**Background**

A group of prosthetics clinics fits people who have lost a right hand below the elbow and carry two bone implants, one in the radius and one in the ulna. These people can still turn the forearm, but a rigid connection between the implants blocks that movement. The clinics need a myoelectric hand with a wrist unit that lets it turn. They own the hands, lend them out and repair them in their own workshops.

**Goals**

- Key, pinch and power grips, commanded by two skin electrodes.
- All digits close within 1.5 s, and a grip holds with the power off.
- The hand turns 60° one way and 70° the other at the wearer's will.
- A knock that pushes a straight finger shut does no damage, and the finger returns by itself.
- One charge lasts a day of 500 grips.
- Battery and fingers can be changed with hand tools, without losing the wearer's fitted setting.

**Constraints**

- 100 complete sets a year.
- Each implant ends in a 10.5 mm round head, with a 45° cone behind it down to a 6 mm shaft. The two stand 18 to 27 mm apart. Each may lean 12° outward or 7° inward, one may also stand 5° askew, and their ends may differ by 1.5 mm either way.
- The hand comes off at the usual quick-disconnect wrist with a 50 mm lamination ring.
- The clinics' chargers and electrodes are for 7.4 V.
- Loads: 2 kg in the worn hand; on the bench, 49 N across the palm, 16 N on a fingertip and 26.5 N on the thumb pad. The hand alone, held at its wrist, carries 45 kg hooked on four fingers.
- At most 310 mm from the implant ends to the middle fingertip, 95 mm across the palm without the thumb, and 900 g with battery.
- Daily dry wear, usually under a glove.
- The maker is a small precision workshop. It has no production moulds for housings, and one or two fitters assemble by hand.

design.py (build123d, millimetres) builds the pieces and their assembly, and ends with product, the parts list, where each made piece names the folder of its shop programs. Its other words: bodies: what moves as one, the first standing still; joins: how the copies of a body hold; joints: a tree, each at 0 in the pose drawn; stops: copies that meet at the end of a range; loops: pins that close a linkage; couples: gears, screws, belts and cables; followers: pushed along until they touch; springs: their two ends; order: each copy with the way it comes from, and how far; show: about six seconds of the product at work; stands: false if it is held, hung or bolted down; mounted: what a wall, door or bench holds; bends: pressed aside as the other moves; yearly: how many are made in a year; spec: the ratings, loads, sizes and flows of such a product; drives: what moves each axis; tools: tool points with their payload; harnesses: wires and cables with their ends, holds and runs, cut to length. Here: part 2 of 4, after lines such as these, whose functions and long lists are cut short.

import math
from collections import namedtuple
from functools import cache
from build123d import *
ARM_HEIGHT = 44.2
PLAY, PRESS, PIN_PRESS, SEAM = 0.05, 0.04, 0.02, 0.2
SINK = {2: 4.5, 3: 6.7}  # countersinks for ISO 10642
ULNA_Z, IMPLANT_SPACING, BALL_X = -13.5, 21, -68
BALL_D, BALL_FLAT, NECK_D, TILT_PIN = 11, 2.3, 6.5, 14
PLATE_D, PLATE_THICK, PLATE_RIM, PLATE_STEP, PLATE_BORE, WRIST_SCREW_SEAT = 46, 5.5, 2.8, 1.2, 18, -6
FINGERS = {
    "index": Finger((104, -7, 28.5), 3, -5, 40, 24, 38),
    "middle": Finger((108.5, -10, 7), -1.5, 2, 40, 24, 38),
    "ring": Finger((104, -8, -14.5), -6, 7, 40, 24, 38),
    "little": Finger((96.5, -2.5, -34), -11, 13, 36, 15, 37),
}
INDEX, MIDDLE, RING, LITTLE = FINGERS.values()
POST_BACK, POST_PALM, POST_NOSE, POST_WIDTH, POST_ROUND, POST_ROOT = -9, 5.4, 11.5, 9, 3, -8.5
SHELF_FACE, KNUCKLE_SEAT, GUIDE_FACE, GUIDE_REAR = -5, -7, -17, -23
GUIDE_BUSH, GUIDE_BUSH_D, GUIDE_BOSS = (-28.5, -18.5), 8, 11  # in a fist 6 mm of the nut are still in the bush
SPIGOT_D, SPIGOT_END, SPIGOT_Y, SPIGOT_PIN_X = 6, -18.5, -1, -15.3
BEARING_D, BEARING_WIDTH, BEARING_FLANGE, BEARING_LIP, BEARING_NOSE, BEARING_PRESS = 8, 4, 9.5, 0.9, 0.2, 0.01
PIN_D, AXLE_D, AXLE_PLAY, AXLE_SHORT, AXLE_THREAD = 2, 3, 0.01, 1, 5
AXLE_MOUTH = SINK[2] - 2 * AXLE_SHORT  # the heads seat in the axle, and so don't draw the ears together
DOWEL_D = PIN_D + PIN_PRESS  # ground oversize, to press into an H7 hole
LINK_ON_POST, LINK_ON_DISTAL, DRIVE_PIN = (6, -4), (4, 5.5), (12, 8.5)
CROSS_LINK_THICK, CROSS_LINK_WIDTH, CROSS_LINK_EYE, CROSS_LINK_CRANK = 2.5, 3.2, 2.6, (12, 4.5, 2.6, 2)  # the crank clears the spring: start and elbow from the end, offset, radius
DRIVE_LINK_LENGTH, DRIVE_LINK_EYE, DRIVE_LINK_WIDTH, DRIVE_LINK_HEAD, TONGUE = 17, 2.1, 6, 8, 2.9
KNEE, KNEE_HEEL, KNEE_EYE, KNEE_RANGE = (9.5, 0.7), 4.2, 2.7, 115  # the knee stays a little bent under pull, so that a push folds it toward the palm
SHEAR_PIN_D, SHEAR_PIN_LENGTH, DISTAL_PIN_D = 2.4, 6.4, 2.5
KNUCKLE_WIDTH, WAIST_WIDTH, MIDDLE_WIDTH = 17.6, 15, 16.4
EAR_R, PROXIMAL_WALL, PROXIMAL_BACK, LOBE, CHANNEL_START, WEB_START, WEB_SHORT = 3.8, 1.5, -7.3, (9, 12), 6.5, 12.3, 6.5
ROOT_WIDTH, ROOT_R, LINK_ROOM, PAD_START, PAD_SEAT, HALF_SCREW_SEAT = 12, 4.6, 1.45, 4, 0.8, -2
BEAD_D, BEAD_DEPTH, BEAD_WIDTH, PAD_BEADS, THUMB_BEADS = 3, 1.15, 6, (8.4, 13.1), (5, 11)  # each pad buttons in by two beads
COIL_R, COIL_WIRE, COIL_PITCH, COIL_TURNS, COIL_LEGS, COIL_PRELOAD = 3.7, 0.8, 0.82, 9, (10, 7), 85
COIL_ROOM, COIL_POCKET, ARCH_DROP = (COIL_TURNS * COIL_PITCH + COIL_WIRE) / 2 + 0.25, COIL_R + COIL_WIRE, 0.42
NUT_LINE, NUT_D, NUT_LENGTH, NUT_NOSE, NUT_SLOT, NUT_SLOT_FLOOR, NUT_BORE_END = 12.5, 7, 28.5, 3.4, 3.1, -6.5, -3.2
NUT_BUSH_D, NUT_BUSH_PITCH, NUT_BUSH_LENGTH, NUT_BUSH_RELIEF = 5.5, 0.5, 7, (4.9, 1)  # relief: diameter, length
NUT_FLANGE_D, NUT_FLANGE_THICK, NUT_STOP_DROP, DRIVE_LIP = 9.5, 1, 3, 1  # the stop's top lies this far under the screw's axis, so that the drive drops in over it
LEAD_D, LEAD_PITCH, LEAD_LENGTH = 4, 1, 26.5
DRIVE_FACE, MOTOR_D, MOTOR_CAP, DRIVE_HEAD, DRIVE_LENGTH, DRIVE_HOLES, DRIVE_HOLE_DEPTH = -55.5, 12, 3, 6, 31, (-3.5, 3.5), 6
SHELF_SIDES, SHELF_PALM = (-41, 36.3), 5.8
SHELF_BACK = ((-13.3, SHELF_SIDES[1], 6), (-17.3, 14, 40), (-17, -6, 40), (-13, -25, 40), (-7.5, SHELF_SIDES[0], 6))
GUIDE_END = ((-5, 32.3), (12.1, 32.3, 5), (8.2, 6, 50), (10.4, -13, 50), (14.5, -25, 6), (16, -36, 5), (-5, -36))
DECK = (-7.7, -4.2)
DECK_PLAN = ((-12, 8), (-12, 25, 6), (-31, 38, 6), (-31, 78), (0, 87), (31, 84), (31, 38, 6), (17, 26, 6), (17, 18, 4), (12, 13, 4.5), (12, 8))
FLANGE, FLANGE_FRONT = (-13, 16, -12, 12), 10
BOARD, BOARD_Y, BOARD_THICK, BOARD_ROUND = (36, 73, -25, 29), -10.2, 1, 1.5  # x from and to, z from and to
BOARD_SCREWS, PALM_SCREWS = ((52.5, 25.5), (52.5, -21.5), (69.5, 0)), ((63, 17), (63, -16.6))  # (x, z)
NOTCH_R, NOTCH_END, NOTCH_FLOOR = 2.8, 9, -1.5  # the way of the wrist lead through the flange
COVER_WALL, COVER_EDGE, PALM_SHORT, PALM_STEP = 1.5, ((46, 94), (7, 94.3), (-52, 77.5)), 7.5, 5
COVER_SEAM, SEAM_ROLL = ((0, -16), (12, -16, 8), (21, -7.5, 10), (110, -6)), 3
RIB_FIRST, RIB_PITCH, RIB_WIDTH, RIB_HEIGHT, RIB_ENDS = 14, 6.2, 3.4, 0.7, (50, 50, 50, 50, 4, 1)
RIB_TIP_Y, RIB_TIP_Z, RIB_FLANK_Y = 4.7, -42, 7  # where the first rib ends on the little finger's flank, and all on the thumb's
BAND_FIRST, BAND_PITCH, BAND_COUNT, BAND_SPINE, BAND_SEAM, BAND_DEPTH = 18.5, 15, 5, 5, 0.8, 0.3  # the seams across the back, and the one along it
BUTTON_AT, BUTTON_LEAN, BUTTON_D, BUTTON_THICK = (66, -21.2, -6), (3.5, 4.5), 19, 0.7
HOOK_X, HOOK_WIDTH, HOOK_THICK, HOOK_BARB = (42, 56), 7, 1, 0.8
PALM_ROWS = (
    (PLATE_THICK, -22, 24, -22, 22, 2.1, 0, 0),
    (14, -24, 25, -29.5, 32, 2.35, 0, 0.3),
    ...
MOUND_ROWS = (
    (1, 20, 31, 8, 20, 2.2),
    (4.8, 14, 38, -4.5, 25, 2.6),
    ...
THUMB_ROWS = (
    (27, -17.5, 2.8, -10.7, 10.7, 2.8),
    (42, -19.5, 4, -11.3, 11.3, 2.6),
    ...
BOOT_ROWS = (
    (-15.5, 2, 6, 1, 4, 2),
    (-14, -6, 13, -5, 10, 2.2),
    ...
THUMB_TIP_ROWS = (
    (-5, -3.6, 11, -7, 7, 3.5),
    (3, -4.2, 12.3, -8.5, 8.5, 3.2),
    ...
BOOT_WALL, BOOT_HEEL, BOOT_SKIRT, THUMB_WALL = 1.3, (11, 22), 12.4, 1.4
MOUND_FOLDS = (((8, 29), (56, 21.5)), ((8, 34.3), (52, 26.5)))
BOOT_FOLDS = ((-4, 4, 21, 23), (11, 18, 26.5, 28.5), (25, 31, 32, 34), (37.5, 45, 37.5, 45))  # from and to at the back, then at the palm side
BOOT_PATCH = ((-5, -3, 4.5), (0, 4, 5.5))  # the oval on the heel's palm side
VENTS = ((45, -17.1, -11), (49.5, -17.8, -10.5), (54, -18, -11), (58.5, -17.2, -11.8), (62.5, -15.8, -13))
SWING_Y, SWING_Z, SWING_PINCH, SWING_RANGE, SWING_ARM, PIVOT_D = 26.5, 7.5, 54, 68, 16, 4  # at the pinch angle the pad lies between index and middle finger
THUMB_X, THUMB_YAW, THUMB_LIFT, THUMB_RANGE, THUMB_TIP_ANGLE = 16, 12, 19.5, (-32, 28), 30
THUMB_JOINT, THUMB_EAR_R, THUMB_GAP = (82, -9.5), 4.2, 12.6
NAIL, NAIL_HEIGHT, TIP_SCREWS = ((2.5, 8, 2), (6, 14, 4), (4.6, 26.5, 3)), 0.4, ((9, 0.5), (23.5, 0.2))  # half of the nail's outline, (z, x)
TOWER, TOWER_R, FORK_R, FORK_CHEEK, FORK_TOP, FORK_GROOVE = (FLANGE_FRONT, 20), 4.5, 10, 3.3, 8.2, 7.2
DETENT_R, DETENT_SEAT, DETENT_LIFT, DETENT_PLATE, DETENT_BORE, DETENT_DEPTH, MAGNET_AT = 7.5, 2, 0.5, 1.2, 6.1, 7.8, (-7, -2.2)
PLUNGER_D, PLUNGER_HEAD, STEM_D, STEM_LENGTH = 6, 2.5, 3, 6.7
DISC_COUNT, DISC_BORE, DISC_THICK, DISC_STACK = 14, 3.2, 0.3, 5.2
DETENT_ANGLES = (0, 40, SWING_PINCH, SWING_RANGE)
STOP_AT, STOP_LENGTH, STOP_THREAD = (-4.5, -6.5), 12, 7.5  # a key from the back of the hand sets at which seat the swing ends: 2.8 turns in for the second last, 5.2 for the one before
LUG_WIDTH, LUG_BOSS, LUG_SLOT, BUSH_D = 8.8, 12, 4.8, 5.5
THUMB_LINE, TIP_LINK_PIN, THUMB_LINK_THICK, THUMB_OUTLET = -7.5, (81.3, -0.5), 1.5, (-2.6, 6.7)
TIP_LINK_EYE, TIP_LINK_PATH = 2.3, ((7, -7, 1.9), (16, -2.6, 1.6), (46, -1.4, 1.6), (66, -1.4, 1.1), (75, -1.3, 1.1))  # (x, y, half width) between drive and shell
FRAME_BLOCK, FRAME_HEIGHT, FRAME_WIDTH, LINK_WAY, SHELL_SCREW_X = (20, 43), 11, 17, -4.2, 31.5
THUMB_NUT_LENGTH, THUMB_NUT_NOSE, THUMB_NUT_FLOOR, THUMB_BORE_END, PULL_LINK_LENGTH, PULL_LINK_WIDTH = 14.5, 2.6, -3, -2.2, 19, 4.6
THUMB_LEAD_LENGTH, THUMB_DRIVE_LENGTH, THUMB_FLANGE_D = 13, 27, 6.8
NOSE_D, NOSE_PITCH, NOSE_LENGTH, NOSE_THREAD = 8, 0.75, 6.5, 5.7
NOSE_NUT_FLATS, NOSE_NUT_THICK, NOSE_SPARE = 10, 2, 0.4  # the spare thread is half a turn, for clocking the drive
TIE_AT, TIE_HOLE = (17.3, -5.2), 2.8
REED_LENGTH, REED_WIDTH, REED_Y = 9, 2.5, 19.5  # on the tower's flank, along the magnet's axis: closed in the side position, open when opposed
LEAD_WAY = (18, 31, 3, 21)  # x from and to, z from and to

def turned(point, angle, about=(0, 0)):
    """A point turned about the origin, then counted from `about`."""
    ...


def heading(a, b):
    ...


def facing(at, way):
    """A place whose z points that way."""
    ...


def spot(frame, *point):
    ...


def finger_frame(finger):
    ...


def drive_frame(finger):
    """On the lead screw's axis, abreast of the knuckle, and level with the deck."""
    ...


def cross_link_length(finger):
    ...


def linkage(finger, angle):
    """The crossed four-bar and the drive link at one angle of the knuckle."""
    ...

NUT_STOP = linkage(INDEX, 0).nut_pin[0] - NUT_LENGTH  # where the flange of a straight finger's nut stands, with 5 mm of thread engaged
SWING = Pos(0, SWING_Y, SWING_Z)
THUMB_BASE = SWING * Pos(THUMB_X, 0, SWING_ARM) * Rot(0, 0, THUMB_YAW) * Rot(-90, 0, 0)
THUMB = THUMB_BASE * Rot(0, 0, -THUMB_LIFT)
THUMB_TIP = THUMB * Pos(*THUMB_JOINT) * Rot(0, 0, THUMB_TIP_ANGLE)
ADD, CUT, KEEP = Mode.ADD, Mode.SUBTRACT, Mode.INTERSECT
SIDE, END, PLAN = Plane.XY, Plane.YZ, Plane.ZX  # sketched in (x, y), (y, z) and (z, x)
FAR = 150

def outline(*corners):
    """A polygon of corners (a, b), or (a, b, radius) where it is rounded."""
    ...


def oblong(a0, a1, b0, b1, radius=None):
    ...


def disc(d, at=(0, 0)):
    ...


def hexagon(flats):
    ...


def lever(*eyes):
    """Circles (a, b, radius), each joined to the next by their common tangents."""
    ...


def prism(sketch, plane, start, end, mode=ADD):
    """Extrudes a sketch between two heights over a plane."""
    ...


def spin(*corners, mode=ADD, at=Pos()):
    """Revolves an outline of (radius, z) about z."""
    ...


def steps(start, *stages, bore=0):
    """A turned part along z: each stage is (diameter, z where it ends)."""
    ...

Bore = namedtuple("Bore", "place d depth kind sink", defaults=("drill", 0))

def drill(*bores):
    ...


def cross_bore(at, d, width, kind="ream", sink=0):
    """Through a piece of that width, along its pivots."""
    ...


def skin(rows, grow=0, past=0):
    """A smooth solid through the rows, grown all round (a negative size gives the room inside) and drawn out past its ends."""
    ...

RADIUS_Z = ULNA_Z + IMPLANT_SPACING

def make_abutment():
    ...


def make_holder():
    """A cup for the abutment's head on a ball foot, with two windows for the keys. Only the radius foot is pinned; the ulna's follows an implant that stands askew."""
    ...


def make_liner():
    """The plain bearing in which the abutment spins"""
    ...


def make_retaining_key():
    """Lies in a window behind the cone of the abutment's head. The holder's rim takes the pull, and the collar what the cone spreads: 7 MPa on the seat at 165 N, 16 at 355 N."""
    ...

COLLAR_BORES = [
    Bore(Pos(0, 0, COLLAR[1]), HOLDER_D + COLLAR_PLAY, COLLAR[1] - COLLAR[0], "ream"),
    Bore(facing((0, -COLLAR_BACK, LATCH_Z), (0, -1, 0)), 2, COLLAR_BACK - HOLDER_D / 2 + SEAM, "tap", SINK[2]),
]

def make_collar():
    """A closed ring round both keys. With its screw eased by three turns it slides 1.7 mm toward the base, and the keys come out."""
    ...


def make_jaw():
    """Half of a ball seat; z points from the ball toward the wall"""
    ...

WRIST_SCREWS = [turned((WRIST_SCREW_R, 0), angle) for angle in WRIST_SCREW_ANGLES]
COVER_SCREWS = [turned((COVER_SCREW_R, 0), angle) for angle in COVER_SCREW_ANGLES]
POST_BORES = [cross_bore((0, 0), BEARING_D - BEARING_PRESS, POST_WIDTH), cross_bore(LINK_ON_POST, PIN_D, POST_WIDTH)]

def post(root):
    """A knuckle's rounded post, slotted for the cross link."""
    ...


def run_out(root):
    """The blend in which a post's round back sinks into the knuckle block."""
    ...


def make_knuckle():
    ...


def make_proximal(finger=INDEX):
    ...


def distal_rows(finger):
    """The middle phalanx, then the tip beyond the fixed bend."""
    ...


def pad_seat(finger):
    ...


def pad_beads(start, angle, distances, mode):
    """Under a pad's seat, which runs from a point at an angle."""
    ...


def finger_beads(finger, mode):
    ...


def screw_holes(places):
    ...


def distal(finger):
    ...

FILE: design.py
def distal_bores(side):
    """Both are drilled to size; the link's pin is tight in the half (side 1) and free in the cap (side -1)."""
    axle, pin = facing((0, 0, side * ROOT_WIDTH / 2), (0, 0, side)), facing((*LINK_ON_DISTAL, side * LINK_ROOM), (0, 0, -side))
    return Bore(axle, AXLE_D + 2 * PLAY, ROOT_WIDTH / 2), Bore(pin, DISTAL_PIN_D - side * PLAY, ROOT_WIDTH / 2 - LINK_ROOM)


def make_distal_half(finger=INDEX, side=1):
    whole = distal(finger)
    with BuildPart() as part:
        add(whole)
        split(bisect_by=SIDE, keep=Keep.TOP if side > 0 else Keep.BOTTOM)
        drill(*distal_bores(side))
    return part.part


def make_distal_cap():
    return make_distal_half(INDEX, -1)


def make_short_distal_half():
    return make_distal_half(LITTLE)


def make_short_distal_cap():
    return make_distal_half(LITTLE, -1)


def make_finger_pad():
    with BuildPart() as part:
        add(skin(distal_rows(INDEX)))
        prism(pad_seat(INDEX), SIDE, -FAR, FAR, KEEP)
        finger_beads(INDEX, ADD)
    return part.part


def cross_link_bores(finger):
    return [cross_bore((x, 0), d + PLAY, CROSS_LINK_THICK) for x, d in ((0, PIN_D), (cross_link_length(finger), DISTAL_PIN_D))]


def make_cross_link(finger=INDEX):
    """Of spring-hard strip, with the crank's inner corners rounded."""
    length, r, (start, elbow, *crank) = cross_link_length(finger), CROSS_LINK_WIDTH / 2, CROSS_LINK_CRANK
    with BuildSketch() as profile:
        add(lever((0, 0, CROSS_LINK_EYE), (length - start, 0, r), (length - elbow, *crank), (length, 0, CROSS_LINK_EYE - 0.3)))
        for corner in ((length - start, r, 0), (length - elbow, crank[0] - crank[1], 0)):
            fillet(profile.vertices().sort_by_distance(corner)[0], CROSS_LINK_EYE)
    with BuildPart() as part:
        prism(profile.sketch, SIDE, -CROSS_LINK_THICK / 2, CROSS_LINK_THICK / 2)
        drill(*cross_link_bores(finger))
    return part.part


def make_short_cross_link():
    return make_cross_link(LITTLE)


HEEL_X = KNEE[0] + KNEE_HEEL
DRIVE_LINK_BORES = [cross_bore(KNEE, PIN_D, DRIVE_LINK_WIDTH), cross_bore((DRIVE_LINK_LENGTH, 0), PIN_D, DRIVE_LINK_HEAD)]
KNEE_LINK_BORES = [cross_bore((0, 0), SHEAR_PIN_D + 2 * PLAY, TONGUE), cross_bore(KNEE, PIN_D + 2 * PLAY, TONGUE)]


def make_drive_link():
    """The forked front half of the folding link, from the knee to the wide head that backs the pin in the slots; the origin is at the nut's pin."""
    with BuildPart() as part:
        prism(lever((*KNEE, DRIVE_LINK_EYE), (DRIVE_LINK_LENGTH, 0, DRIVE_LINK_EYE)), SIDE, -DRIVE_LINK_HEAD / 2, DRIVE_LINK_HEAD / 2)
        for side in (-1, 1):
            prism(oblong(side * DRIVE_LINK_WIDTH / 2, side * FAR, 0, DRIVE_LINK_LENGTH - DRIVE_LINK_EYE), PLAN, -FAR, FAR, CUT)
        prism(oblong(0, HEEL_X, -5, 5), SIDE, -NUT_SLOT / 2, NUT_SLOT / 2, CUT)
        drill(*DRIVE_LINK_BORES)
    return part.part


def make_knee_link():
    """The rear half. Under pull its heel bears on the floor of the fork; a push on the back of the finger folds the knee."""
    (x, y), r = KNEE, DRIVE_LINK_EYE
    with BuildPart() as part:
        prism(lever((0, 0, KNEE_EYE), (x, y, r)), SIDE, -TONGUE / 2, TONGUE / 2)
        prism(outline(turned((r, 0), 86, KNEE), (HEEL_X, y + r - 0.3), (HEEL_X, y + 0.2), turned((r, 0), -57, KNEE)), SIDE, -TONGUE / 2, TONGUE / 2)
        drill(*KNEE_LINK_BORES)
    return part.part


SHEAR_PIN_BORE, NUT_PIN_BORE = (cross_bore((0, 0), d, NUT_D) for d in (SHEAR_PIN_D, PIN_D))


def forked_rod(length, nose, floor, bore_end):
    """Tapped at its rear for the bronze bush; the origin is at the pin in its cheeks."""
    r = (NUT_D - PLAY) / 2
    spin((0, -length), (r - 0.2, -length), (r, 0.2 - length), (r, nose - 0.3), (r - 0.3, nose), (0, nose), at=END.location)
    prism(oblong(floor, NUT_D, -NUT_D, NUT_D), SIDE, -NUT_SLOT / 2, NUT_SLOT / 2, CUT)
    for d, end in ((LEAD_D + 0.2, bore_end), (NUT_BUSH_D - NUT_BUSH_PITCH, NUT_BUSH_LENGTH + 2 - length), (NUT_BUSH_D, NUT_BUSH_LENGTH + 1 - length)):
        prism(disc(d), END, -length, end, CUT)


def make_lead_nut():
    """Its bore stops short of the shear pin, so that the cheeks bear it over their whole width."""
    with BuildPart() as part:
        forked_rod(NUT_LENGTH, NUT_NOSE, NUT_SLOT_FLOOR, NUT_BORE_END)
        drill(SHEAR_PIN_BORE)
    return part.part


def make_nut_bush(flange=NUT_FLANGE_D):
    """The bronze nut that comes on the lead screw; it is held by its flange while the rod is screwed on with high-strength locker"""
    with BuildPart() as part:
        steps(-NUT_FLANGE_THICK, (flange, 0), NUT_BUSH_RELIEF, (NUT_BUSH_D, NUT_BUSH_LENGTH), bore=LEAD_D)
    return part.part


def make_guide_bush():
    with BuildPart() as part:
        steps(GUIDE_BUSH[0], (GUIDE_BUSH_D + PRESS, GUIDE_BUSH[1]), bore=NUT_D + 0.03)
    return part.part


def make_axle(width=KNUCKLE_WIDTH):
    """A tube, tapped for a countersunk screw at each end."""
    r, half = (AXLE_D - AXLE_PLAY) / 2, width / 2 - AXLE_SHORT
    with BuildPart() as part:
        spin((0.8, -half), (r - PLAY, -half), (r, 0.3 - half), (r, half - 0.3), (r - PLAY, half), (0.8, half))
        drill(*[Bore(facing((0, 0, side * half), (0, 0, side)), 2, AXLE_THREAD, "tap", AXLE_MOUTH) for side in (-1, 1)])
    return part.part


def make_middle_axle():
    return make_axle(MIDDLE_WIDTH)


def coil_angles():
    """The headings of the return spring's legs: one bears under the proximal's back, one in the distal segment."""
    reach, under = math.hypot(COIL_R, COIL_LEGS[0]), -PROXIMAL_BACK - PROXIMAL_WALL - ARCH_DROP - COIL_WIRE / 2
    return math.degrees(math.asin(under / reach) - math.asin(COIL_R / reach)), linkage(INDEX, INDEX.angle).distal_angle - INDEX.angle


COIL_WRAP = 360 * COIL_TURNS + coil_angles()[1] - coil_angles()[0]
COIL_HEIGHT, COIL_FREE = COIL_WRAP / 360 * COIL_PITCH, -round(COIL_PRELOAD + coil_angles()[1])
COIL_TIPS = [(*turned((side * leg, -COIL_R), angle), side * COIL_HEIGHT / 2) for side, leg, angle in zip((-1, 1), COIL_LEGS, coil_angles())]


def make_return_spring():
    with BuildPart() as part:
        half = (COIL_HEIGHT + COIL_WIRE) / 2 + 0.01
        steps(-half, (2 * COIL_R + COIL_WIRE + 0.02, half), bore=2 * COIL_R - COIL_WIRE - 0.02)
        for tip, leg, angle in zip(COIL_TIPS, (COIL_LEGS[0], -COIL_LEGS[1]), coil_angles()):
            prism(disc(COIL_WIRE), Plane(origin=tip, z_dir=turned((leg, 0), angle)), 0, abs(leg))
    return part.part


def motor_body(start, length):
    """Planetary stage, coreless motor and encoder cap, behind z = start."""
    steps(-length, (MOTOR_D - 0.6, MOTOR_CAP - length), (MOTOR_D, start - 6.4), (MOTOR_D - 0.6, start - 6), (MOTOR_D, start))


DRIVE_HOLE_PLACES = [facing((-MOTOR_D / 2, across, -DRIVE_HEAD / 2), (-1, 0, 0)) for across in DRIVE_HOLES]


def make_finger_motor():
    """The square head holds the screw's thrust bearing"""
    half = MOTOR_D / 2
    with BuildPart() as part:
        prism(outline((-half, -half, 0.5), (half + 0.2, -half, 4), (half + 0.2, half, 4), (-half, half, 0.5)), SIDE, -DRIVE_HEAD, 0)
        steps(-DRIVE_HEAD - 0.4, (MOTOR_D - 0.6, -DRIVE_HEAD))
        motor_body(-DRIVE_HEAD - 0.4, DRIVE_LENGTH)
        drill(Bore(Pos(), 3 + PLAY, DRIVE_HEAD), *[Bore(place, 2, DRIVE_HOLE_DEPTH) for place in DRIVE_HOLE_PLACES])
    return part.part


def make_lead_screw(length=LEAD_LENGTH):
    with BuildPart() as part:
        steps(-DRIVE_HEAD, (3, PLAY), (LEAD_D, length))
    return part.part


def make_bearing_outer():
    with BuildPart() as part:
        steps(BEARING_LIP - BEARING_WIDTH, (BEARING_D, 0), (BEARING_FLANGE, BEARING_LIP), bore=4.6)
    return part.part


def make_bearing_inner():
    with BuildPart() as part:
        steps(BEARING_LIP - BEARING_WIDTH, (4.5, BEARING_LIP + BEARING_NOSE), bore=AXLE_D)
    return part.part


# ---------------------------------------------------------------- chassis, board and covers


def in_plan(frame, along, across):
    point = spot(frame, along, 0, across)
    return point.Z, point.X


def block_plan(faces):
    """The knuckle block from the back of the hand: one face square to each finger."""
    front = [(*in_plan(finger_frame(finger), face, across), 2.1) for finger, face in faces.items() for across in ((9.7, -9.7) if finger in (INDEX, LITTLE) else (7, -7))]
    rear = [(*in_plan(finger_frame(finger), GUIDE_REAR, 0), 8) for finger in (RING, MIDDLE)]
    outer = [in_plan(finger_frame(finger), along, across) for finger, across in ((INDEX, 15), (LITTLE, -15)) for along in (GUIDE_REAR, faces[finger])]
    return outline(*outer[:2], *front[1:-1], outer[3], outer[2], *rear)


def ledge(wall, start, end):
    """In plan: a step in front of the guide wall, with the round corners that a mill leaves."""
    with BuildSketch() as sketch:
        add((oblong(start, end, 0, FAR) - wall).faces().sort_by(Axis.Y)[-1])
        offset(amount=-2.05)
        offset(amount=2.05)
    return sketch.sketch


def guide_plan(wall):
    """The guide wall, with a boss behind it for each bush."""
    behind = (oblong(-42, 41, 0, FAR) - wall).faces().sort_by(Axis.Y)[0]
    with BuildSketch() as milled:
        add(behind)
        for frame in map(drive_frame, FINGERS.values()):
            ends = [(GUIDE_BUSH[0], -1), (GUIDE_BUSH[0], 1), (GUIDE_BUSH[1], 1), (GUIDE_BUSH[1], -1)]
            add(outline(*[in_plan(frame, along, side * GUIDE_BOSS / 2) for along, side in ends]), mode=CUT)
        offset(amount=-2.05)
        offset(amount=2.05)
    return wall + ((behind & oblong(-38, 38, 10, FAR)) - milled.sketch)


def drive_place(finger):
    return drive_frame(finger) * Pos(DRIVE_FACE, 0, 0) * END.location


def lead_exit(finger):
    """Where the six wires leave the encoder cap, toward the deck."""
    return spot(drive_place(finger), 0.3 - MOTOR_D / 2, 0, MOTOR_CAP / 2 - DRIVE_LENGTH)


def from_back(x, y, z):
    return facing((x, y, z), (0, -1, 0))


def drive_screws(finger):
    holes = [(drive_place(finger) * place).position for place in DRIVE_HOLE_PLACES]
    return [Bore(from_back(hole.X, DECK[0], hole.Z), 2.2, hole.Y - DECK[0], sink=SINK[2]) for hole in holes]


def guide_bore(finger):
    return Bore(drive_frame(finger) * facing((GUIDE_FACE + 1, 0, 0), (1, 0, 0)), GUIDE_BUSH_D, GUIDE_FACE + 1.5 - NUT_STOP, "ream")


def spigot_bore(finger):
    return Bore(finger_frame(finger) * facing((KNUCKLE_SEAT, SPIGOT_Y, 0), (1, 0, 0)), SPIGOT_D, KNUCKLE_SEAT - SPIGOT_END + 0.5, "blind ream", SPIGOT_D + 0.6)


STOP_SCREW_X = (PLATE_THICK + FLANGE_FRONT) / 2
CHASSIS_BORES = [
    *[guide_bore(finger) for finger in FINGERS.values()],
    *[bore for finger in FINGERS.values() for bore in drive_screws(finger)],
    *[bore._replace(place=finger_frame(INDEX) * bore.place) for bore in POST_BORES],
    *[bore._replace(place=finger_frame(LITTLE) * bore.place * facing((0, 0, -POST_WIDTH), (0, 0, -1))) for bore in POST_BORES],
    *[spigot_bore(finger) for finger in (MIDDLE, RING)],
    *[Bore(finger_frame(finger) * from_back(SPIGOT_PIN_X, POST_BACK, 0), PIN_D, 15.5, "ream") for finger in (MIDDLE, RING)],
    *[Bore(from_back(x, BOARD_Y, z), 2, DECK[1] - BOARD_Y, "tap") for x, z in BOARD_SCREWS],
    *[Bore(from_back(x, DECK[0], z), 2.4, DECK[1] - DECK[0]) for x, z in PALM_SCREWS],
    Bore(facing((PLATE_THICK, *WRIST_SCREWS[0]), (-1, 0, 0)), 3, 6, "blind tap"),
    Bore(facing((PLATE_THICK, *WRIST_SCREWS[3]), (-1, 0, 0)), 3, FLANGE_FRONT - PLATE_THICK, "tap"),
    *[Bore(facing((PLATE_THICK, *at), (-1, 0, 0)), 3, 6, "blind tap") for at in WRIST_SCREWS[1:3]],
    Bore(facing((TOWER[0], SWING_Y, SWING_Z), (-1, 0, 0)), PIVOT_D - BEARING_PRESS, TOWER[1] - TOWER[0], "ream"),
    *[Bore(facing((TOWER[1], SWING_Y - DETENT_R, SWING_Z), (1, 0, 0)), *size) for size in ((DETENT_BORE, DETENT_DEPTH, "blind drill"), (STEM_D + 0.1, TOWER[1] - TOWER[0]))],
    Bore(facing((STOP_SCREW_X, FLANGE[1], SWING_Z + STOP_AT[1]), (0, 1, 0)), 2.5, STOP_THREAD, "blind tap"),
    Bore(from_back(STOP_SCREW_X, NOTCH_FLOOR, SWING_Z + STOP_AT[1]), 2, FLANGE[1] - STOP_THREAD - NOTCH_FLOOR),
]


def make_chassis():
    """Wrist flange, deck, drive seats, nut guides and the knuckle block with its two outer posts."""
    posts = [finger_frame(finger) * post(POST_ROOT) for finger in (INDEX, LITTLE)]
    fingers = list(FINGERS.values())
    blends = [finger_frame(finger) * run_out(POST_ROOT if finger is LITTLE else KNUCKLE_SEAT) for finger in fingers[1:]]  # the back cover reaches up to the index post
    borders, wall = [(a.at[2] + b.at[2]) / 2 for a, b in zip(fingers, fingers[1:])], block_plan(dict.fromkeys(fingers, GUIDE_FACE))
    ledges = {INDEX: ledge(wall, borders[1], SHELF_SIDES[1] + 3), MIDDLE: ledge(wall, borders[1], borders[0]), RING: ledge(wall, borders[2], borders[0])}
    bosses = guide_plan(wall)
    with BuildPart() as guide:
        prism(outline(*GUIDE_END), END, 0, FAR)
        prism(bosses, PLAN, -FAR, FAR, KEEP)
    with BuildPart() as part:
        prism(outline(*SHELF_BACK, *[(LITTLE.at[1] + SHELF_PALM, z) for z in SHELF_SIDES]), END, 0, FAR)
        prism(oblong(GUIDE_END[0][1], FAR, 0, FAR), PLAN, INDEX.at[1] + SHELF_PALM, FAR, CUT)
        for finger, pocket in ledges.items():
            prism(pocket, PLAN, finger.at[1] + SHELF_PALM, FAR, CUT)
        prism(block_plan({INDEX: SHELF_FACE, MIDDLE: KNUCKLE_SEAT, RING: KNUCKLE_SEAT, LITTLE: SHELF_FACE}), PLAN, -FAR, FAR, KEEP)
        add([guide.part, *posts])
        add(blends)
        prism(outline(*DECK_PLAN), PLAN, *DECK)
        # Wrist flange, with the tower on which the thumb swings
        inner = SWING_Z - TOWER_R
        prism(oblong(*FLANGE[2:], PLATE_THICK, 15), PLAN, FLANGE[0], DECK[0])
        prism(outline((FLANGE[2], PLATE_THICK), (FLANGE[3], PLATE_THICK), (FLANGE[3], TOWER[1]), (inner, TOWER[1]), (inner, FLANGE_FRONT, 4.2), (FLANGE[2], FLANGE_FRONT)), PLAN, DECK[0], FLANGE[1])
        prism(lever((0, SWING_Z, TOWER_R), (SWING_Y, SWING_Z, TOWER_R)), END, *TOWER)
        prism(oblong(-NOTCH_R, NOTCH_R, 0, 20), PLAN, FLANGE[0], DECK[0], CUT)
        prism(lever((0, 0, NOTCH_R), (0, NOTCH_END, NOTCH_R)), PLAN, DECK[0], NOTCH_FLOOR, CUT)
        # Each drive sits on a pad, behind a lip that takes its pull; a step behind the guide stops its nut with the finger straight
        for frame in map(drive_frame, fingers):
            seat, stop = frame.position.Y - MOTOR_D / 2, frame.position.Y - NUT_STOP_DROP
            for rear, front, top in ((DRIVE_FACE - DRIVE_HEAD, DRIVE_FACE + 3, seat), (DRIVE_FACE, DRIVE_FACE + 3, seat + DRIVE_LIP), (NUT_STOP, GUIDE_BUSH[0], stop)):
                prism(outline(*[in_plan(frame, along, side * GUIDE_BOSS / 2) for along, side in ((rear, -1), (rear, 1), (front, 1), (front, -1))]), PLAN, GUIDE_END[0][0], top)
        for x, z in BOARD_SCREWS:
            prism(disc(4.6, (z, x)), PLAN, BOARD_Y, DECK[0])
        for finger in (MIDDLE, RING):  # ways for their leads and plugs
            way = lead_exit(finger)
            prism(lever((way.Z, way.X - 0.5, 2.3), (way.Z, way.X + 5, 2.3)), PLAN, *DECK, CUT)
        drill(*CHASSIS_BORES)
        spin((0, 0), (DETENT_BORE / 2, 0), (0, -0.3 * DETENT_BORE), mode=CUT, at=facing((TOWER[1] - DETENT_DEPTH, SWING_Y - DETENT_R, SWING_Z), (1, 0, 0)))  # the first disc spring's rim sits in the drill's point
    return part.part


def make_control_board():
    """Its x and y are the hand's x and z; the parts face the back cover"""
    with BuildPart() as part:
        prism(oblong(*BOARD, BOARD_ROUND), SIDE, 0, BOARD_THICK)
        drill(*[Bore(Pos(*at, BOARD_THICK), 2.2, BOARD_THICK) for at in BOARD_SCREWS])
    return part.part


def behind_edge(short):
    """In plan: all that lies this far behind the back cover's curved front edge."""
    arc = [(z, x - short) for z, x in COVER_EDGE]
    with BuildSketch() as sketch:
        with BuildLine():
            ThreePointArc(*arc)
            Polyline(arc[2], (arc[2][0], -20), (arc[0][0], -20), arc[0])
        make_face()
    return sketch.sketch


def back_of_seam(shift, mode):
    """Cuts or keeps what lies on the back cover's side of the seam."""
    line = [(x, y + shift, *radius) for x, y, *radius in COVER_SEAM]
    prism(outline(*line, (line[-1][0], -50), (0, -50)), SIDE.rotated((SEAM_ROLL, 0, 0)), -FAR, FAR, mode)


BUTTON = Pos(*BUTTON_AT) * Rot(BUTTON_LEAN[0], 0, BUTTON_LEAN[1]) * Rot(90, 0, 0)


def back_seams():
    with BuildSketch() as lines:
        for k in range(BAND_COUNT):
            add(Pos(0, BAND_FIRST + k * BAND_PITCH) * oblong(-50, 50, -BAND_SEAM / 2, BAND_SEAM / 2))
        add(oblong(BAND_SPINE - BAND_SEAM / 2, BAND_SPINE + BAND_SEAM / 2, BAND_FIRST, COVER_EDGE[1][1] + 2))
    with BuildPart() as part:
        prism(lines.sketch, PLAN, -30, 0)
        add(skin(PALM_ROWS, -BAND_DEPTH), mode=CUT)
    return part.part


def make_back_cover():
    """Four hooks, ramped both ways, snap under the deck's edges, and two sockets locate it on the heads of the board's screws"""
    edge, head, seams = DECK_PLAN[5][0] + 0.1, BOARD_Y - BOARD_THICK, back_seams()
    barb = [(DECK[1], edge), (DECK[1] + 0.5, edge - HOOK_BARB), (DECK[1] + 0.9, edge - HOOK_BARB), (DECK[1] + 3, edge + 0.3), (DECK[1] + 3, edge + HOOK_THICK)]
    hook = [(-22, edge - 5), (-14, edge, 3), *barb, (-12.5, edge + 2 * HOOK_THICK, 3), (-22, edge + 7)]
    with BuildPart() as hollow:
        add(skin(PALM_ROWS, -COVER_WALL, 0.5))
        prism(disc(BUTTON_D + 3), Plane(BUTTON), -1.3, 5, CUT)
        for x in HOOK_X:
            for side in (-1, 1):
                prism(outline(*[(y, side * z, *radius) for y, z, *radius in hook]), END, x, x + HOOK_WIDTH, CUT)
        for x, z in BOARD_SCREWS[:2]:
            prism(disc(5.8, (z, x)), PLAN, -30, head - 0.4, CUT)
    with BuildPart() as part:
        add(skin(PALM_ROWS))
        back_of_seam(0, KEEP)
        add(seams, mode=CUT)
        prism(oblong(-33.3, 33.3, HOOK_X[0] - 1, HOOK_X[1] + HOOK_WIDTH + 1), PLAN, -10, 0)
        add(hollow.part, mode=CUT)
        prism(behind_edge(0), PLAN, -FAR, FAR, KEEP)
        drill(Bore(BUTTON * Pos(0, 0, 3), BUTTON_D + 0.4, 3), Bore(BUTTON * Pos(-5, 0), 6, 3))
        drill(*[Bore(facing((x, head, z), (0, 1, 0)), 4.1, 2) for x, z in BOARD_SCREWS[:2]])
    return part.part


def palm_ribs():
    """Six grip ribs that follow the knuckles and run on round the little finger's flank; the last two end at the thumb's mound."""

    def rib_x(k, z):
        return COVER_EDGE[1][1] - RIB_FIRST - k * RIB_PITCH - (z - 25) ** 2 / 330

    with BuildSketch() as plan:
        for k, end in enumerate(RIB_ENDS):
            SlotArc(Edge.make_three_point_arc(*[(z, rib_x(k, z)) for z in (k + RIB_TIP_Z - 4, -15, end)]), RIB_WIDTH)
    with BuildSketch() as tips:
        add(oblong(0, FAR, RIB_TIP_Y, FAR))
        for k in range(len(RIB_ENDS)):
            add(disc(RIB_WIDTH + 0.8, (rib_x(k, k + RIB_TIP_Z), RIB_TIP_Y)))
    ribs = raised(PALM_ROWS, plan.sketch, PLAN, 0)
    with BuildPart() as part:
        add(ribs)
        prism(tips.sketch, SIDE, -FAR, FAR, KEEP)
        prism(oblong(0, FAR, -FAR, RIB_FLANK_Y), SIDE, 0, FAR, CUT)
    return part.part


def mound_folds():
    """From the side: the folds round the thumb's root."""
    with BuildSketch() as sketch:
        for rear, front in MOUND_FOLDS:
            add(lever((*rear, 1.1), (*front, 0.9)))
    return sketch.sketch


def raised(rows, sketch, plane, start, end=FAR, height=RIB_HEIGHT):
    """Ribs on a skin: what a sketch cuts from that skin, grown by their height."""
    with BuildPart() as part:
        add(skin(rows, height))
        prism(sketch, plane, start, end, KEEP)
    return part.part


def make_palm_cover():
    ribs, folds = palm_ribs(), raised(MOUND_ROWS, mound_folds(), SIDE, -FAR)
    with BuildPart() as hollow:
        add(skin(PALM_ROWS, -COVER_WALL, 0.5))
        for y, z in COVER_SCREWS:
            prism(lever((y, z, 2.2), (2 * y, 2 * z, 2.2)), END, 0, PLATE_THICK + 5, CUT)
        add(THUMB * skin(BOOT_ROWS, RIB_HEIGHT + 1.2), mode=CUT)
        for x, z in PALM_SCREWS:
            prism(disc(5.4, (z, x)), PLAN, DECK[1], FAR, CUT)
    with BuildPart() as opening:
        add(THUMB * skin(BOOT_ROWS, RIB_HEIGHT + 0.1))
        prism(oblong(-FAR, BOOT_HEEL[1] - 0.4, -FAR, BOOT_HEEL[0] - 0.4), PLAN, -FAR, SWING_Y + 8, CUT)
        prism(disc(2 * BOOT_SKIRT - 0.3, (SWING_Y, SWING_Z)) & oblong(SWING_Y, FAR, -FAR, SWING_Z - 2.3), END, 0, 45, CUT)
    with BuildPart() as part:
        add(skin(PALM_ROWS))
        add(skin(MOUND_ROWS))
        add(ribs)
        add(folds)
        prism(disc(PLATE_D + 0.6), END, 0, PLATE_THICK, CUT)
        add(hollow.part, mode=CUT)
        back_of_seam(SEAM, CUT)
        prism(behind_edge(0), PLAN, -FAR, FAR, KEEP)
        prism(oblong(-50, 45, 60, FAR) - behind_edge(PALM_SHORT), PLAN, PALM_STEP, FAR, CUT)
        prism(lever((SWING_Y, SWING_Z, FORK_R + 0.4), (10, SWING_Z, FORK_R + 0.4)), END, TOWER[0] - FORK_CHEEK - 0.5, FORK[1] + 0.5, CUT)
        prism(oblong(10, SWING_Y + 8.5, SWING_Z, BOOT_HEEL[1] + 1), END, TOWER[0] - FORK_CHEEK - 0.5, TOWER[1], CUT)
        add(opening.part, mode=CUT)
        prism(oblong(*LEAD_WAY[2:], *LEAD_WAY[:2], 3), PLAN, 5, SWING_Y, CUT)
        prism(disc(PIVOT_D + 0.4, (SWING_Y, SWING_Z)), END, 0, TOWER[0], CUT)
        drill(*[Bore(facing((PLATE_THICK, *at), (-1, 0, 0)), 1.3, 5.2) for at in COVER_SCREWS], *[Bore(from_back(x, DECK[1], z), 1.7, 7) for x, z in PALM_SCREWS])
    return part.part


def make_membrane_switch():
    with BuildPart() as part:
        spin((0, 0), (BUTTON_D / 2, 0), (BUTTON_D / 2, BUTTON_THICK - 0.3), (6, BUTTON_THICK), (0, BUTTON_THICK))
        prism(oblong(-6, -4, -1.5, 1.5), SIDE, -3.2, 0)  # the root of its tail
    return part.part


def make_reed_switch():
    with BuildPart() as part:
        prism(oblong(-REED_LENGTH / 2, REED_LENGTH / 2, -REED_WIDTH / 2, REED_WIDTH / 2), SIDE, -REED_WIDTH, 0)
    return part.part

# ---------------------------------------------------------------- thumb

DETENT_FACE = TOWER[1] + 0.1
FORK = (TOWER[0] - 0.1 - FORK_CHEEK, DETENT_FACE + DETENT_PLATE + FORK_CHEEK)
LUG_FOOT, LUG_SCREW_X = SWING_ARM - FORK_GROOVE, -1
LUG_PIN = turned((0, THUMB_LINE), -THUMB_LIFT)
LUG_ON_FORK = SWING.inverse() * THUMB_BASE
LUG_SCREW = LUG_ON_FORK * facing((LUG_SCREW_X, SWING_ARM - TOWER_R - PLAY, 0), (0, 1, 0))
FORK_BORES = [
    Bore(facing((FORK[1], 0, 0), (1, 0, 0)), PIVOT_D + PLAY, FORK[1] - FORK[0], "ream"),
    Bore(facing((FORK[0], *MAGNET_AT), (-1, 0, 0)), 3.1, 2, "flat"),
    Bore(LUG_SCREW, 3.4, FORK_GROOVE - TOWER_R - PLAY, sink=SINK[3]),
]


def make_thumb_bracket():
    """Straddles the tower. The front cheek backs the detent plate, the rear one has the magnet and a notch for the stop screw"""
    stop = [turned((STOP_AT[0], z), SWING_RANGE) for z in (-14, -3)]
    with BuildPart() as part:
        prism(disc(2 * FORK_R), END, *FORK)
        prism(oblong(-FAR, FAR, FORK_TOP, FAR), END, *FORK, CUT)
        prism(oblong(-FAR, FAR, -FAR, TOWER_R + PLAY), END, TOWER[0] - 0.1, DETENT_FACE + DETENT_PLATE, CUT)
        prism(outline(stop[0], (*stop[1], 1.6), (-14, -4), (-14, -14)), END, FORK[0], TOWER[0], CUT)
        prism(oblong(-FAR, FAR, 0, LUG_FOOT), Plane(LUG_ON_FORK), -(LUG_WIDTH + PLAY) / 2, (LUG_WIDTH + PLAY) / 2, CUT)
        drill(*FORK_BORES)
    return part.part


DETENT_BORES = [
    Bore(facing((0, 0, 0), (0, 0, -1)), PIVOT_D + SEAM, DETENT_PLATE),
    *[Bore(facing((*turned((-DETENT_R, 0), angle), 0), (0, 0, -1)), DETENT_SEAT - 2 * DETENT_LIFT, DETENT_PLATE, sink=DETENT_SEAT) for angle in DETENT_ANGLES],
]


def make_detent_plate():
    """Hardened seats for the side position and the three opposed ones; its flat keys it under the bracket's bridge"""
    with BuildPart() as part:
        prism(disc(2 * FORK_R) - oblong(-FAR, FAR, TOWER_R, FAR), SIDE, 0, DETENT_PLATE)
        drill(*DETENT_BORES)
    return part.part


LUG_HUB_R = 4
LUG_BORES = [cross_bore((0, 0), BUSH_D, LUG_BOSS), cross_bore(LUG_PIN, PIN_D + PLAY, LUG_WIDTH), Bore(facing((LUG_SCREW_X, LUG_FOOT, 0), (0, 1, 0)), 3, LUG_FOOT - 1, "tap")]


def make_thumb_lug():
    """Stands in the bracket's groove, and carries the flexion pivot and the pin that both links work on"""
    with BuildPart() as part:
        prism(lever((0, 0, LUG_HUB_R), (*LUG_PIN, 2.6)), SIDE, -LUG_WIDTH / 2, LUG_WIDTH / 2)
        prism(disc(FAR), SIDE, -LUG_SLOT / 2, LUG_SLOT / 2, CUT)
        prism(outline((-LUG_HUB_R, 0), (LUG_HUB_R, 0), (LUG_HUB_R, LUG_FOOT), (-6.5, LUG_FOOT), (-6.5, 5.5, 2), (-LUG_HUB_R, 3, 3.5)), SIDE, -LUG_WIDTH / 2, LUG_WIDTH / 2)
        prism(disc(2 * LUG_HUB_R), SIDE, -LUG_BOSS / 2, LUG_BOSS / 2)
        drill(*LUG_BORES)
    return part.part


def make_thumb_bush():
    r, half = (BUSH_D + PRESS) / 2, LUG_BOSS / 2
    with BuildPart() as part:
        spin(((PIVOT_D + PLAY) / 2, -half), (r - 0.2, -half), (r, 0.5 - half), (r, half - 0.5), (r - 0.2, half), ((PIVOT_D + PLAY) / 2, half))
    return part.part


NOSE_SEAT = facing((FRAME_BLOCK[1], THUMB_LINE, 0), (1, 0, 0))
NOSE_BORES = [Bore(NOSE_SEAT, NOSE_D - NOSE_PITCH, NOSE_THREAD + 2 * NOSE_PITCH, "flat"), Bore(NOSE_SEAT, NOSE_D, NOSE_THREAD, "tap")]
FRAME_BORES = [
    cross_bore((0, 0), PIVOT_D - PIN_PRESS, FRAME_WIDTH),
    *[Bore(facing((SHELL_SCREW_X, THUMB_LINE, side * FRAME_WIDTH / 2), (0, 0, side)), 2, (FRAME_WIDTH - NUT_D) / 2 + 0.3, "tap") for side in (-1, 1)],
    Bore(NOSE_SEAT, NUT_D, FRAME_BLOCK[1] - FRAME_BLOCK[0], "ream"),
    Bore(facing((*TIE_AT, -FRAME_WIDTH / 2), (0, 0, -1)), TIE_HOLE, (FRAME_WIDTH - LUG_BOSS) / 2),
]


def make_thumb_frame():
    """Two cheeks on a block that guides the nut and takes the drive's nose; the lead is tied through the cheek that the link doesn't pass"""
    back, palm, gap = THUMB_LINE - FRAME_HEIGHT / 2, THUMB_LINE + FRAME_HEIGHT / 2, LUG_BOSS / 2 + 0.1
    with BuildPart() as part:
        prism(outline((-5.2, -2.2, 3.9), (16, back, 6), (FRAME_BLOCK[1], back), (FRAME_BLOCK[1], palm), (15, palm, 6), (-2.2, 5.4, 3.9)), SIDE, -FRAME_WIDTH / 2, FRAME_WIDTH / 2)
        prism(oblong(-gap, gap, -20, FRAME_BLOCK[0]), PLAN, -FAR, FAR, CUT)
        prism(outline((12, 2), (14, LINK_WAY, 3), (FAR, LINK_WAY), (FAR, 2)), SIDE, LUG_WIDTH / 2, FAR, CUT)  # way for the tip link
        drill(*FRAME_BORES, *NOSE_BORES)
    return part.part


def make_thumb_motor():
    """The thumb closes by pushing, so the nose is screwed into the frame: 7 MPa of shear in the thread at a full grip, 22 with 100 N on the pad"""
    with BuildPart() as part:
        motor_body(0, THUMB_DRIVE_LENGTH)
        steps(0, (NOSE_D, NOSE_LENGTH))
        prism(lever((0, 0, 1.3), (*THUMB_OUTLET, 1.3)), SIDE, -THUMB_DRIVE_LENGTH, MOTOR_CAP - THUMB_DRIVE_LENGTH - 0.1)  # outlet of the lead
        drill(Bore(Pos(0, 0, NOSE_LENGTH), 3 + PLAY, DRIVE_HEAD))
    return part.part


def make_nose_nut():
    """Locks the drive where its lead's outlet faces the palm, and draws the thread tight the way that the grip loads it"""
    with BuildPart() as part:
        prism(hexagon(NOSE_NUT_FLATS) - disc(NOSE_D), SIDE, 0, NOSE_NUT_THICK)
    return part.part


def make_thumb_nut():
    """Of brass, since it slides in the frame itself"""
    with BuildPart() as part:
        forked_rod(THUMB_NUT_LENGTH, THUMB_NUT_NOSE, THUMB_NUT_FLOOR, THUMB_BORE_END)
        drill(NUT_PIN_BORE)
    return part.part


PULL_LINK_BORES = [cross_bore((0, 0), PIN_D + 2 * PLAY, TONGUE), cross_bore((PULL_LINK_LENGTH, 0), PIN_D, PULL_LINK_WIDTH)]


def make_thumb_drive_link():
    """From the nut to the lug; it pushes to close the thumb, and has no knee"""
    with BuildPart() as part:
        prism(lever((0, 0, DRIVE_LINK_EYE), (PULL_LINK_LENGTH / 2, 0, DRIVE_LINK_EYE + 0.2), (PULL_LINK_LENGTH, 0, DRIVE_LINK_EYE)), SIDE, -PULL_LINK_WIDTH / 2, PULL_LINK_WIDTH / 2)
        prism(oblong(-5, 5, -5, 5), SIDE, TONGUE / 2, PULL_LINK_WIDTH, CUT)
        prism(oblong(-5, 5, -5, 5), SIDE, -PULL_LINK_WIDTH, -TONGUE / 2, CUT)
        drill(*PULL_LINK_BORES)
    return part.part


TIP_LINK_ENDS = ((0, THUMB_LINE), TIP_LINK_PIN)
TIP_LINK_BORES = [cross_bore(at, PIN_D + PLAY, THUMB_LINK_THICK) for at in TIP_LINK_ENDS]


def make_thumb_link():
    """Bends the tip as the thumb closes, passing beside the drive."""
    with BuildPart() as part:
        prism(lever((*TIP_LINK_ENDS[0], TIP_LINK_EYE), *TIP_LINK_PATH, (*TIP_LINK_PIN, TIP_LINK_EYE)), SIDE, -THUMB_LINK_THICK / 2, THUMB_LINK_THICK / 2)
        drill(*TIP_LINK_BORES)
    return part.part


SHELL_SCREWS = [facing((SHELL_SCREW_X, THUMB_LINE, side * 10.5), (0, 0, side)) for side in (-1, 1)]
THUMB_JOINT_SCREWS = [facing((*THUMB_JOINT, side * KNUCKLE_WIDTH / 2), (0, 0, side)) for side in (-1, 1)]
SHELL_BORES = [Bore(place, AXLE_D + PLAY, (KNUCKLE_WIDTH - THUMB_GAP) / 2) for place in THUMB_JOINT_SCREWS]


@cache
def thumb_shell():
    """A pocket in each half takes the frame's block, and with it the tip's moment."""
    (u, v), r, half = THUMB_JOINT, THUMB_EAR_R, FRAME_WIDTH / 2
    low, high, step = THUMB_LINE - (FRAME_HEIGHT + SEAM) / 2, THUMB_LINE + (FRAME_HEIGHT + SEAM) / 2, LINK_WAY + SEAM / 2
    with BuildPart() as hollow:
        add(skin(THUMB_ROWS, -THUMB_WALL, 0.5))
        prism(outline(*[(side * z, x) for side in (-1, 1) for z, x in ((THUMB_GAP / 2, 0), (THUMB_GAP / 2, 42), (20, 42), (20, 72), (THUMB_GAP / 2, 72), (THUMB_GAP / 2, 76))[::side]]), PLAN, -FAR, FAR, KEEP)
    with BuildPart() as part:
        add(skin(THUMB_ROWS))
        prism(outline((0, -30), (u - 8, -30), (u - 8, v - r - 2.5), (u + r, v - r + 0.8, r), (u + r, v + 2, r), (u - 9.5, 5), (0, 10)), SIDE, -FAR, FAR, KEEP)
        add(hollow.part, mode=CUT)
        prism(oblong(-THUMB_GAP / 2, THUMB_GAP / 2, u - 9.5, FAR, 3), PLAN, -FAR, FAR, CUT)
        prism(outline((low, -half), (high, -half), (high, THUMB_GAP / 2), (step, THUMB_GAP / 2), (step, half), (low, half)), END, 0, FRAME_BLOCK[1], CUT)
        for x, back, palm in VENTS:
            prism(lever((x - 0.6, back, 1.2), (x + 0.6, palm, 1.2)), SIDE, -FAR, FAR, CUT)
        drill(*[Bore(place * Pos(0, 0, 1), d, 5, sink=SINK[2] + 2) for places, d in ((SHELL_SCREWS, 2.2), (THUMB_JOINT_SCREWS, SHELL_BORES[0].d)) for place in places])
    return part.part


def make_thumb_shell_palm(keep=Keep.TOP):
    whole = thumb_shell()
    with BuildPart() as part:
        add(whole)
        split(bisect_by=SIDE, keep=keep)
    return part.part


def make_thumb_shell_back():
    return make_thumb_shell_palm(Keep.BOTTOM)


TIP_PIN = turned((TIP_LINK_PIN[0] - THUMB_JOINT[0], TIP_LINK_PIN[1] - THUMB_JOINT[1]), -THUMB_TIP_ANGLE)
TIP_ROOT = THUMB_GAP / 2 - 0.2
TIP_SCREW_PLACES = [facing((*at, HALF_SCREW_SEAT), (0, 0, -1)) for at in TIP_SCREWS]
THUMB_PAD_SEAT = ((10.5, 20), (10.5, 7.5, 3), (35, 1), (35, 20))


def thumb_beads(mode):
    pad_beads(THUMB_PAD_SEAT[1], heading(*THUMB_PAD_SEAT[1:3]), THUMB_BEADS, mode)


@cache
def thumb_tip():
    nail = raised(THUMB_TIP_ROWS, outline(*NAIL, *[(-z, x, r) for z, x, r in reversed(NAIL)]), PLAN, -FAR, 1, NAIL_HEIGHT)
    with BuildPart() as part:
        add(skin(THUMB_TIP_ROWS))
        add(nail)
        prism(outline((-4, -5.5, 4.5), (FAR, -20), (FAR, 20), (3, 13.5, 3), (-4, 3, 4)), SIDE, -FAR, FAR, KEEP)
        relief = outline((-10, -10), (2, -10), (5, -2, 5), (7.5, 15), (-10, 15))  # room for the shells' ears
        prism(relief, SIDE, TIP_ROOT, FAR, CUT)
        prism(relief, SIDE, -FAR, -TIP_ROOT, CUT)
        prism(outline((-10, 4), (6.3, 4.5, 2), (6.8, 15), (-10, 15)), SIDE, LUG_WIDTH / 2, TIP_ROOT, CUT)
        prism(outline(*THUMB_PAD_SEAT), SIDE, -FAR, FAR, CUT)
        thumb_beads(CUT)
        screw_holes(TIP_SCREW_PLACES)
    return part.part


def tip_bores(side):
    """The link's pin is tight in the half (side 1) and free in the cap (side -1)."""
    axle, pin = (facing((*at, 0), (0, 0, -side)) for at in ((0, 0), TIP_PIN))
    return Bore(axle, AXLE_D + 2 * PLAY, TIP_ROOT), Bore(pin, PIN_D - side * PLAY, TIP_ROOT)


def make_thumb_tip(side=1):
    whole = thumb_tip()
    with BuildPart() as part:
        add(whole)
        split(bisect_by=SIDE, keep=Keep.TOP if side > 0 else Keep.BOTTOM)
        drill(*tip_bores(side))
    return part.part


def make_thumb_tip_cap():
    return make_thumb_tip(-1)


def make_thumb_pad():
    with BuildPart() as part:
        add(skin(THUMB_TIP_ROWS))
        prism(outline(*THUMB_PAD_SEAT), SIDE, -FAR, FAR, KEEP)
        thumb_beads(ADD)
    return part.part


@cache
def boot_outside():
    with BuildSketch() as bands:
        for back0, back1, palm0, palm1 in BOOT_FOLDS:
            add(outline((back0, -25), (back1, -25), (palm1, 12), (palm1, 25), (palm0, 25), (palm0, 12)))
    folds, patch = raised(BOOT_ROWS, bands.sketch, SIDE, -FAR), raised(BOOT_ROWS, lever(*BOOT_PATCH), SIDE, 5)
    with BuildPart() as part:
        add(skin(BOOT_ROWS))
        add(folds)
        add(patch)
    return part.part


def boot_inside():
    return skin(((BOOT_ROWS[1][0] + 0.3, *BOOT_ROWS[1][1:]), *BOOT_ROWS[2:]), -BOOT_WALL)


def opened(boot):
    """Cuts the boot open toward the bracket and the heel of the palm."""
    hand, r = THUMB.inverse(), FORK_R + 0.6
    with BuildPart() as part:
        add(boot)
        prism(outline((SWING_Y + r, -30), (SWING_Y + r, SWING_Z + r, r - 1), (0, SWING_Z + r), (0, -30)), Plane(hand * END.location), PLATE_THICK, 45, CUT)
        prism(disc(2 * BOOT_SKIRT, (SWING_Y, SWING_Z)), Plane(hand * END.location), 0, 45, CUT)  # its skirt rides over the mound
        prism(oblong(-FAR, BOOT_HEEL[1], -FAR, BOOT_HEEL[0]), Plane(hand * PLAN.location), -FAR, SWING_Y + 8.4, CUT)
    return part.part


def make_thumb_boot():
    outside = opened(boot_outside())
    with BuildPart() as part:
        add(outside)
        add(boot_inside(), mode=CUT)
    return part.part


DETENT_FLOOR = TOWER[1] - DETENT_DEPTH
PLUNGER_X = DETENT_FLOOR + DISC_STACK
PLUNGER_NOSE, PLUNGER_TIP = DETENT_FACE + DETENT_LIFT - PLUNGER_X, DETENT_SEAT - 2 * DETENT_LIFT


def make_detent_plunger():
    """A hardened cone of 90 degrees; the stem guides the disc springs"""
    r, stem, tip = PLUNGER_D / 2, STEM_D / 2, PLUNGER_TIP / 2
    with BuildPart() as part:
        spin((0, -STEM_LENGTH), (stem - 0.3, -STEM_LENGTH), (stem, 0.3 - STEM_LENGTH), (stem, 0), (r, 0), (r, PLUNGER_HEAD), (tip + PLUNGER_NOSE - PLUNGER_HEAD, PLUNGER_HEAD), (tip, PLUNGER_NOSE), (0, PLUNGER_NOSE))
    return part.part


def make_detent_spring():
    with BuildPart() as part:
        steps(0, (PLUNGER_D, DISC_STACK), bore=DISC_BORE)
    return part.part


# ---------------------------------------------------------------- standard parts


@cache
def make_screw(head, d, length):
    """head: cap (ISO 4762), countersunk (ISO 10642), cross (ISO 7046), pan (tapping) or set (ISO 4026)."""
    r = d / 2
    top, rim = {
        "cap": (d, [(0.92 * d, d), (0.92 * d, 0), (r, 0)]),
        "countersunk": (0, [(1.12 * d, 0), (r, -0.62 * d)]),
        "cross": (0, [(1.1 * d, 0), (r, -0.62 * d)]),
        "pan": (0.83 * d, [(0.64 * d, 0.83 * d), (0.95 * d, 0.45 * d), (0.95 * d, 0), (r, 0)]),
        "set": (0, [(r, 0)]),
    }[head]
    with BuildPart() as part:
        spin((0, top), *rim, (r, 0.12 * d - length), (0.38 * d, -length), (0, -length))
        cross = [turned((a * d, b * d), 90 * k) for k in range(4) for a, b in ((0.55, -0.12), (0.55, 0.12), (0.16, 0.16))]
        prism(outline(*(cross if head == "cross" else [turned((0.3 * d, 0), 60 * k) for k in range(6)])), SIDE, top - 0.42 * d, top, CUT)
    return part.part


@cache
def make_pin(d, length):
    r, edge = d / 2, d / 10
    with BuildPart() as part:
        spin((0, 0), (r - edge, 0), (r, edge), (r, length - edge), (r - edge, length), (0, length))
    return part.part


SWING_PIN_LENGTH, PULL_THREAD = 18, (2.5, 6)


def make_swing_pin():
    """It is drawn by its thread, through the hole in the heel of the palm cover; the thumb and the cover then come off."""
    with BuildPart() as part:
        add(make_pin(PIVOT_D, SWING_PIN_LENGTH))
        drill(Bore(facing((0, 0, 0), (0, 0, -1)), *PULL_THREAD))
    return part.part


def make_shear_pin():
    """Breaks at about 510 N when the finger is forced open; a full grip asks 115 N and a hooked 45 kg 410 N."""
    r = (SHEAR_PIN_D + PRESS) / 2
    with BuildPart() as part:
        spin((0, 0), (r, 0), (r, SHEAR_PIN_LENGTH - 0.2), (r - 0.2, SHEAR_PIN_LENGTH), (0, SHEAR_PIN_LENGTH))
    return part.part


@cache
def make_insert(d, length):
    with BuildPart() as part:
        steps(-length, (d + 1, 0), bore=d)
    return part.part


# ---------------------------------------------------------------- places

HAND = Pos(0, 0, ARM_HEIGHT)
ARM = HAND * END.location
FLIP, SIDES = Rot(180, 0, 0), (Rot(180, 0, 0), Pos())
FEET = [ARM * Pos(0, ULNA_Z, BALL_X), ARM * Pos(0, RADIUS_Z, BALL_X) * Rot(0, 0, 180)]
BOARD_PLACE = HAND * Pos(0, BOARD_Y, 0) * Plane.XZ.location
Digit = namedtuple("Digit", "post proximal distal cross_link nut drive_link motor")


def digit(finger):
    frame, state = HAND * finger_frame(finger), linkage(finger, finger.angle)
    return Digit(
        post=frame,
        proximal=frame * Rot(0, 0, finger.angle),
        distal=frame * Pos(*state.joint) * Rot(0, 0, state.distal_angle),
        cross_link=frame * Pos(*LINK_ON_POST) * Rot(0, 0, heading(LINK_ON_POST, state.link_pin)),
        nut=frame * Pos(*state.nut_pin),
        drive_link=frame * Pos(*state.nut_pin) * Rot(0, 0, heading(state.nut_pin, state.drive_pin)),
        motor=HAND * drive_place(finger),
    )


DIGITS = {finger: digit(finger) for finger in FINGERS.values()}
LONG_FINGERS = (INDEX, MIDDLE, RING)
THUMB_AT, THUMB_TIP_AT, SWING_AT = HAND * THUMB, HAND * THUMB_TIP, HAND * SWING
THUMB_NUT_AT = THUMB_AT * Pos(PULL_LINK_LENGTH, THUMB_LINE) * Rot(0, 0, 180)
THUMB_MOTOR_AT = THUMB_AT * Pos(FRAME_BLOCK[1] + NOSE_NUT_THICK + NOSE_SPARE, THUMB_LINE) * Rot(0, -90, 0)
DETENT_AT = SWING_AT * Pos(0, -DETENT_R) * END.location
REED_AT = HAND * Pos(sum(TOWER) / 2, REED_Y, SWING_Z - TOWER_R)
AXLE_SCREWS = [
    *[at * side * Pos(0, 0, width / 2) for d in DIGITS.values() for at, width in ((d.proximal, KNUCKLE_WIDTH), (d.distal, MIDDLE_WIDTH)) for side in SIDES],
    *[THUMB_AT * place for place in THUMB_JOINT_SCREWS],
]


def centred(place, d, length):
    return place * Pos(0, 0, -length / 2) * make_pin(d, length)


if __name__ == "__main__":
    abutment, holder, liner, collar, jaw = make_abutment(), make_holder(), make_liner(), make_collar(), make_jaw()
    knuckle, proximal, distal_half, distal_cap, finger_pad = make_knuckle(), make_proximal(), make_distal_half(), make_distal_cap(), make_finger_pad()
    cross_link, drive_link, lead_nut, axle, middle_axle = make_cross_link(), make_drive_link(), make_lead_nut(), make_axle(), make_middle_axle()
    return_spring, finger_motor, lead_screw, bearing_outer, bearing_inner = make_return_spring(), make_finger_motor(), make_lead_screw(), make_bearing_outer(), make_bearing_inner()
    knee_link, nut_bush, guide_bush, retaining_key = make_knee_link(), make_nut_bush(), make_guide_bush(), make_retaining_key()
    assembly = Compound(children=[
        *[foot * abutment for foot in FEET],  # Abutment
        *[foot * holder for foot in FEET],  # Holder
        centred(FEET[1] * END.location, DOWEL_D, TILT_PIN),  # Tilt pin-1
        *[foot * liner for foot in FEET],  # Liner
        *[foot * Rot(0, 0, angle) * retaining_key for foot in FEET for angle in (0, 180)],  # Retaining key
        *[foot * collar for foot in FEET],  # Collar
        *[foot * COLLAR_BORES[1].place * make_screw("countersunk", 2, 5) for foot in FEET],  # Collar screw
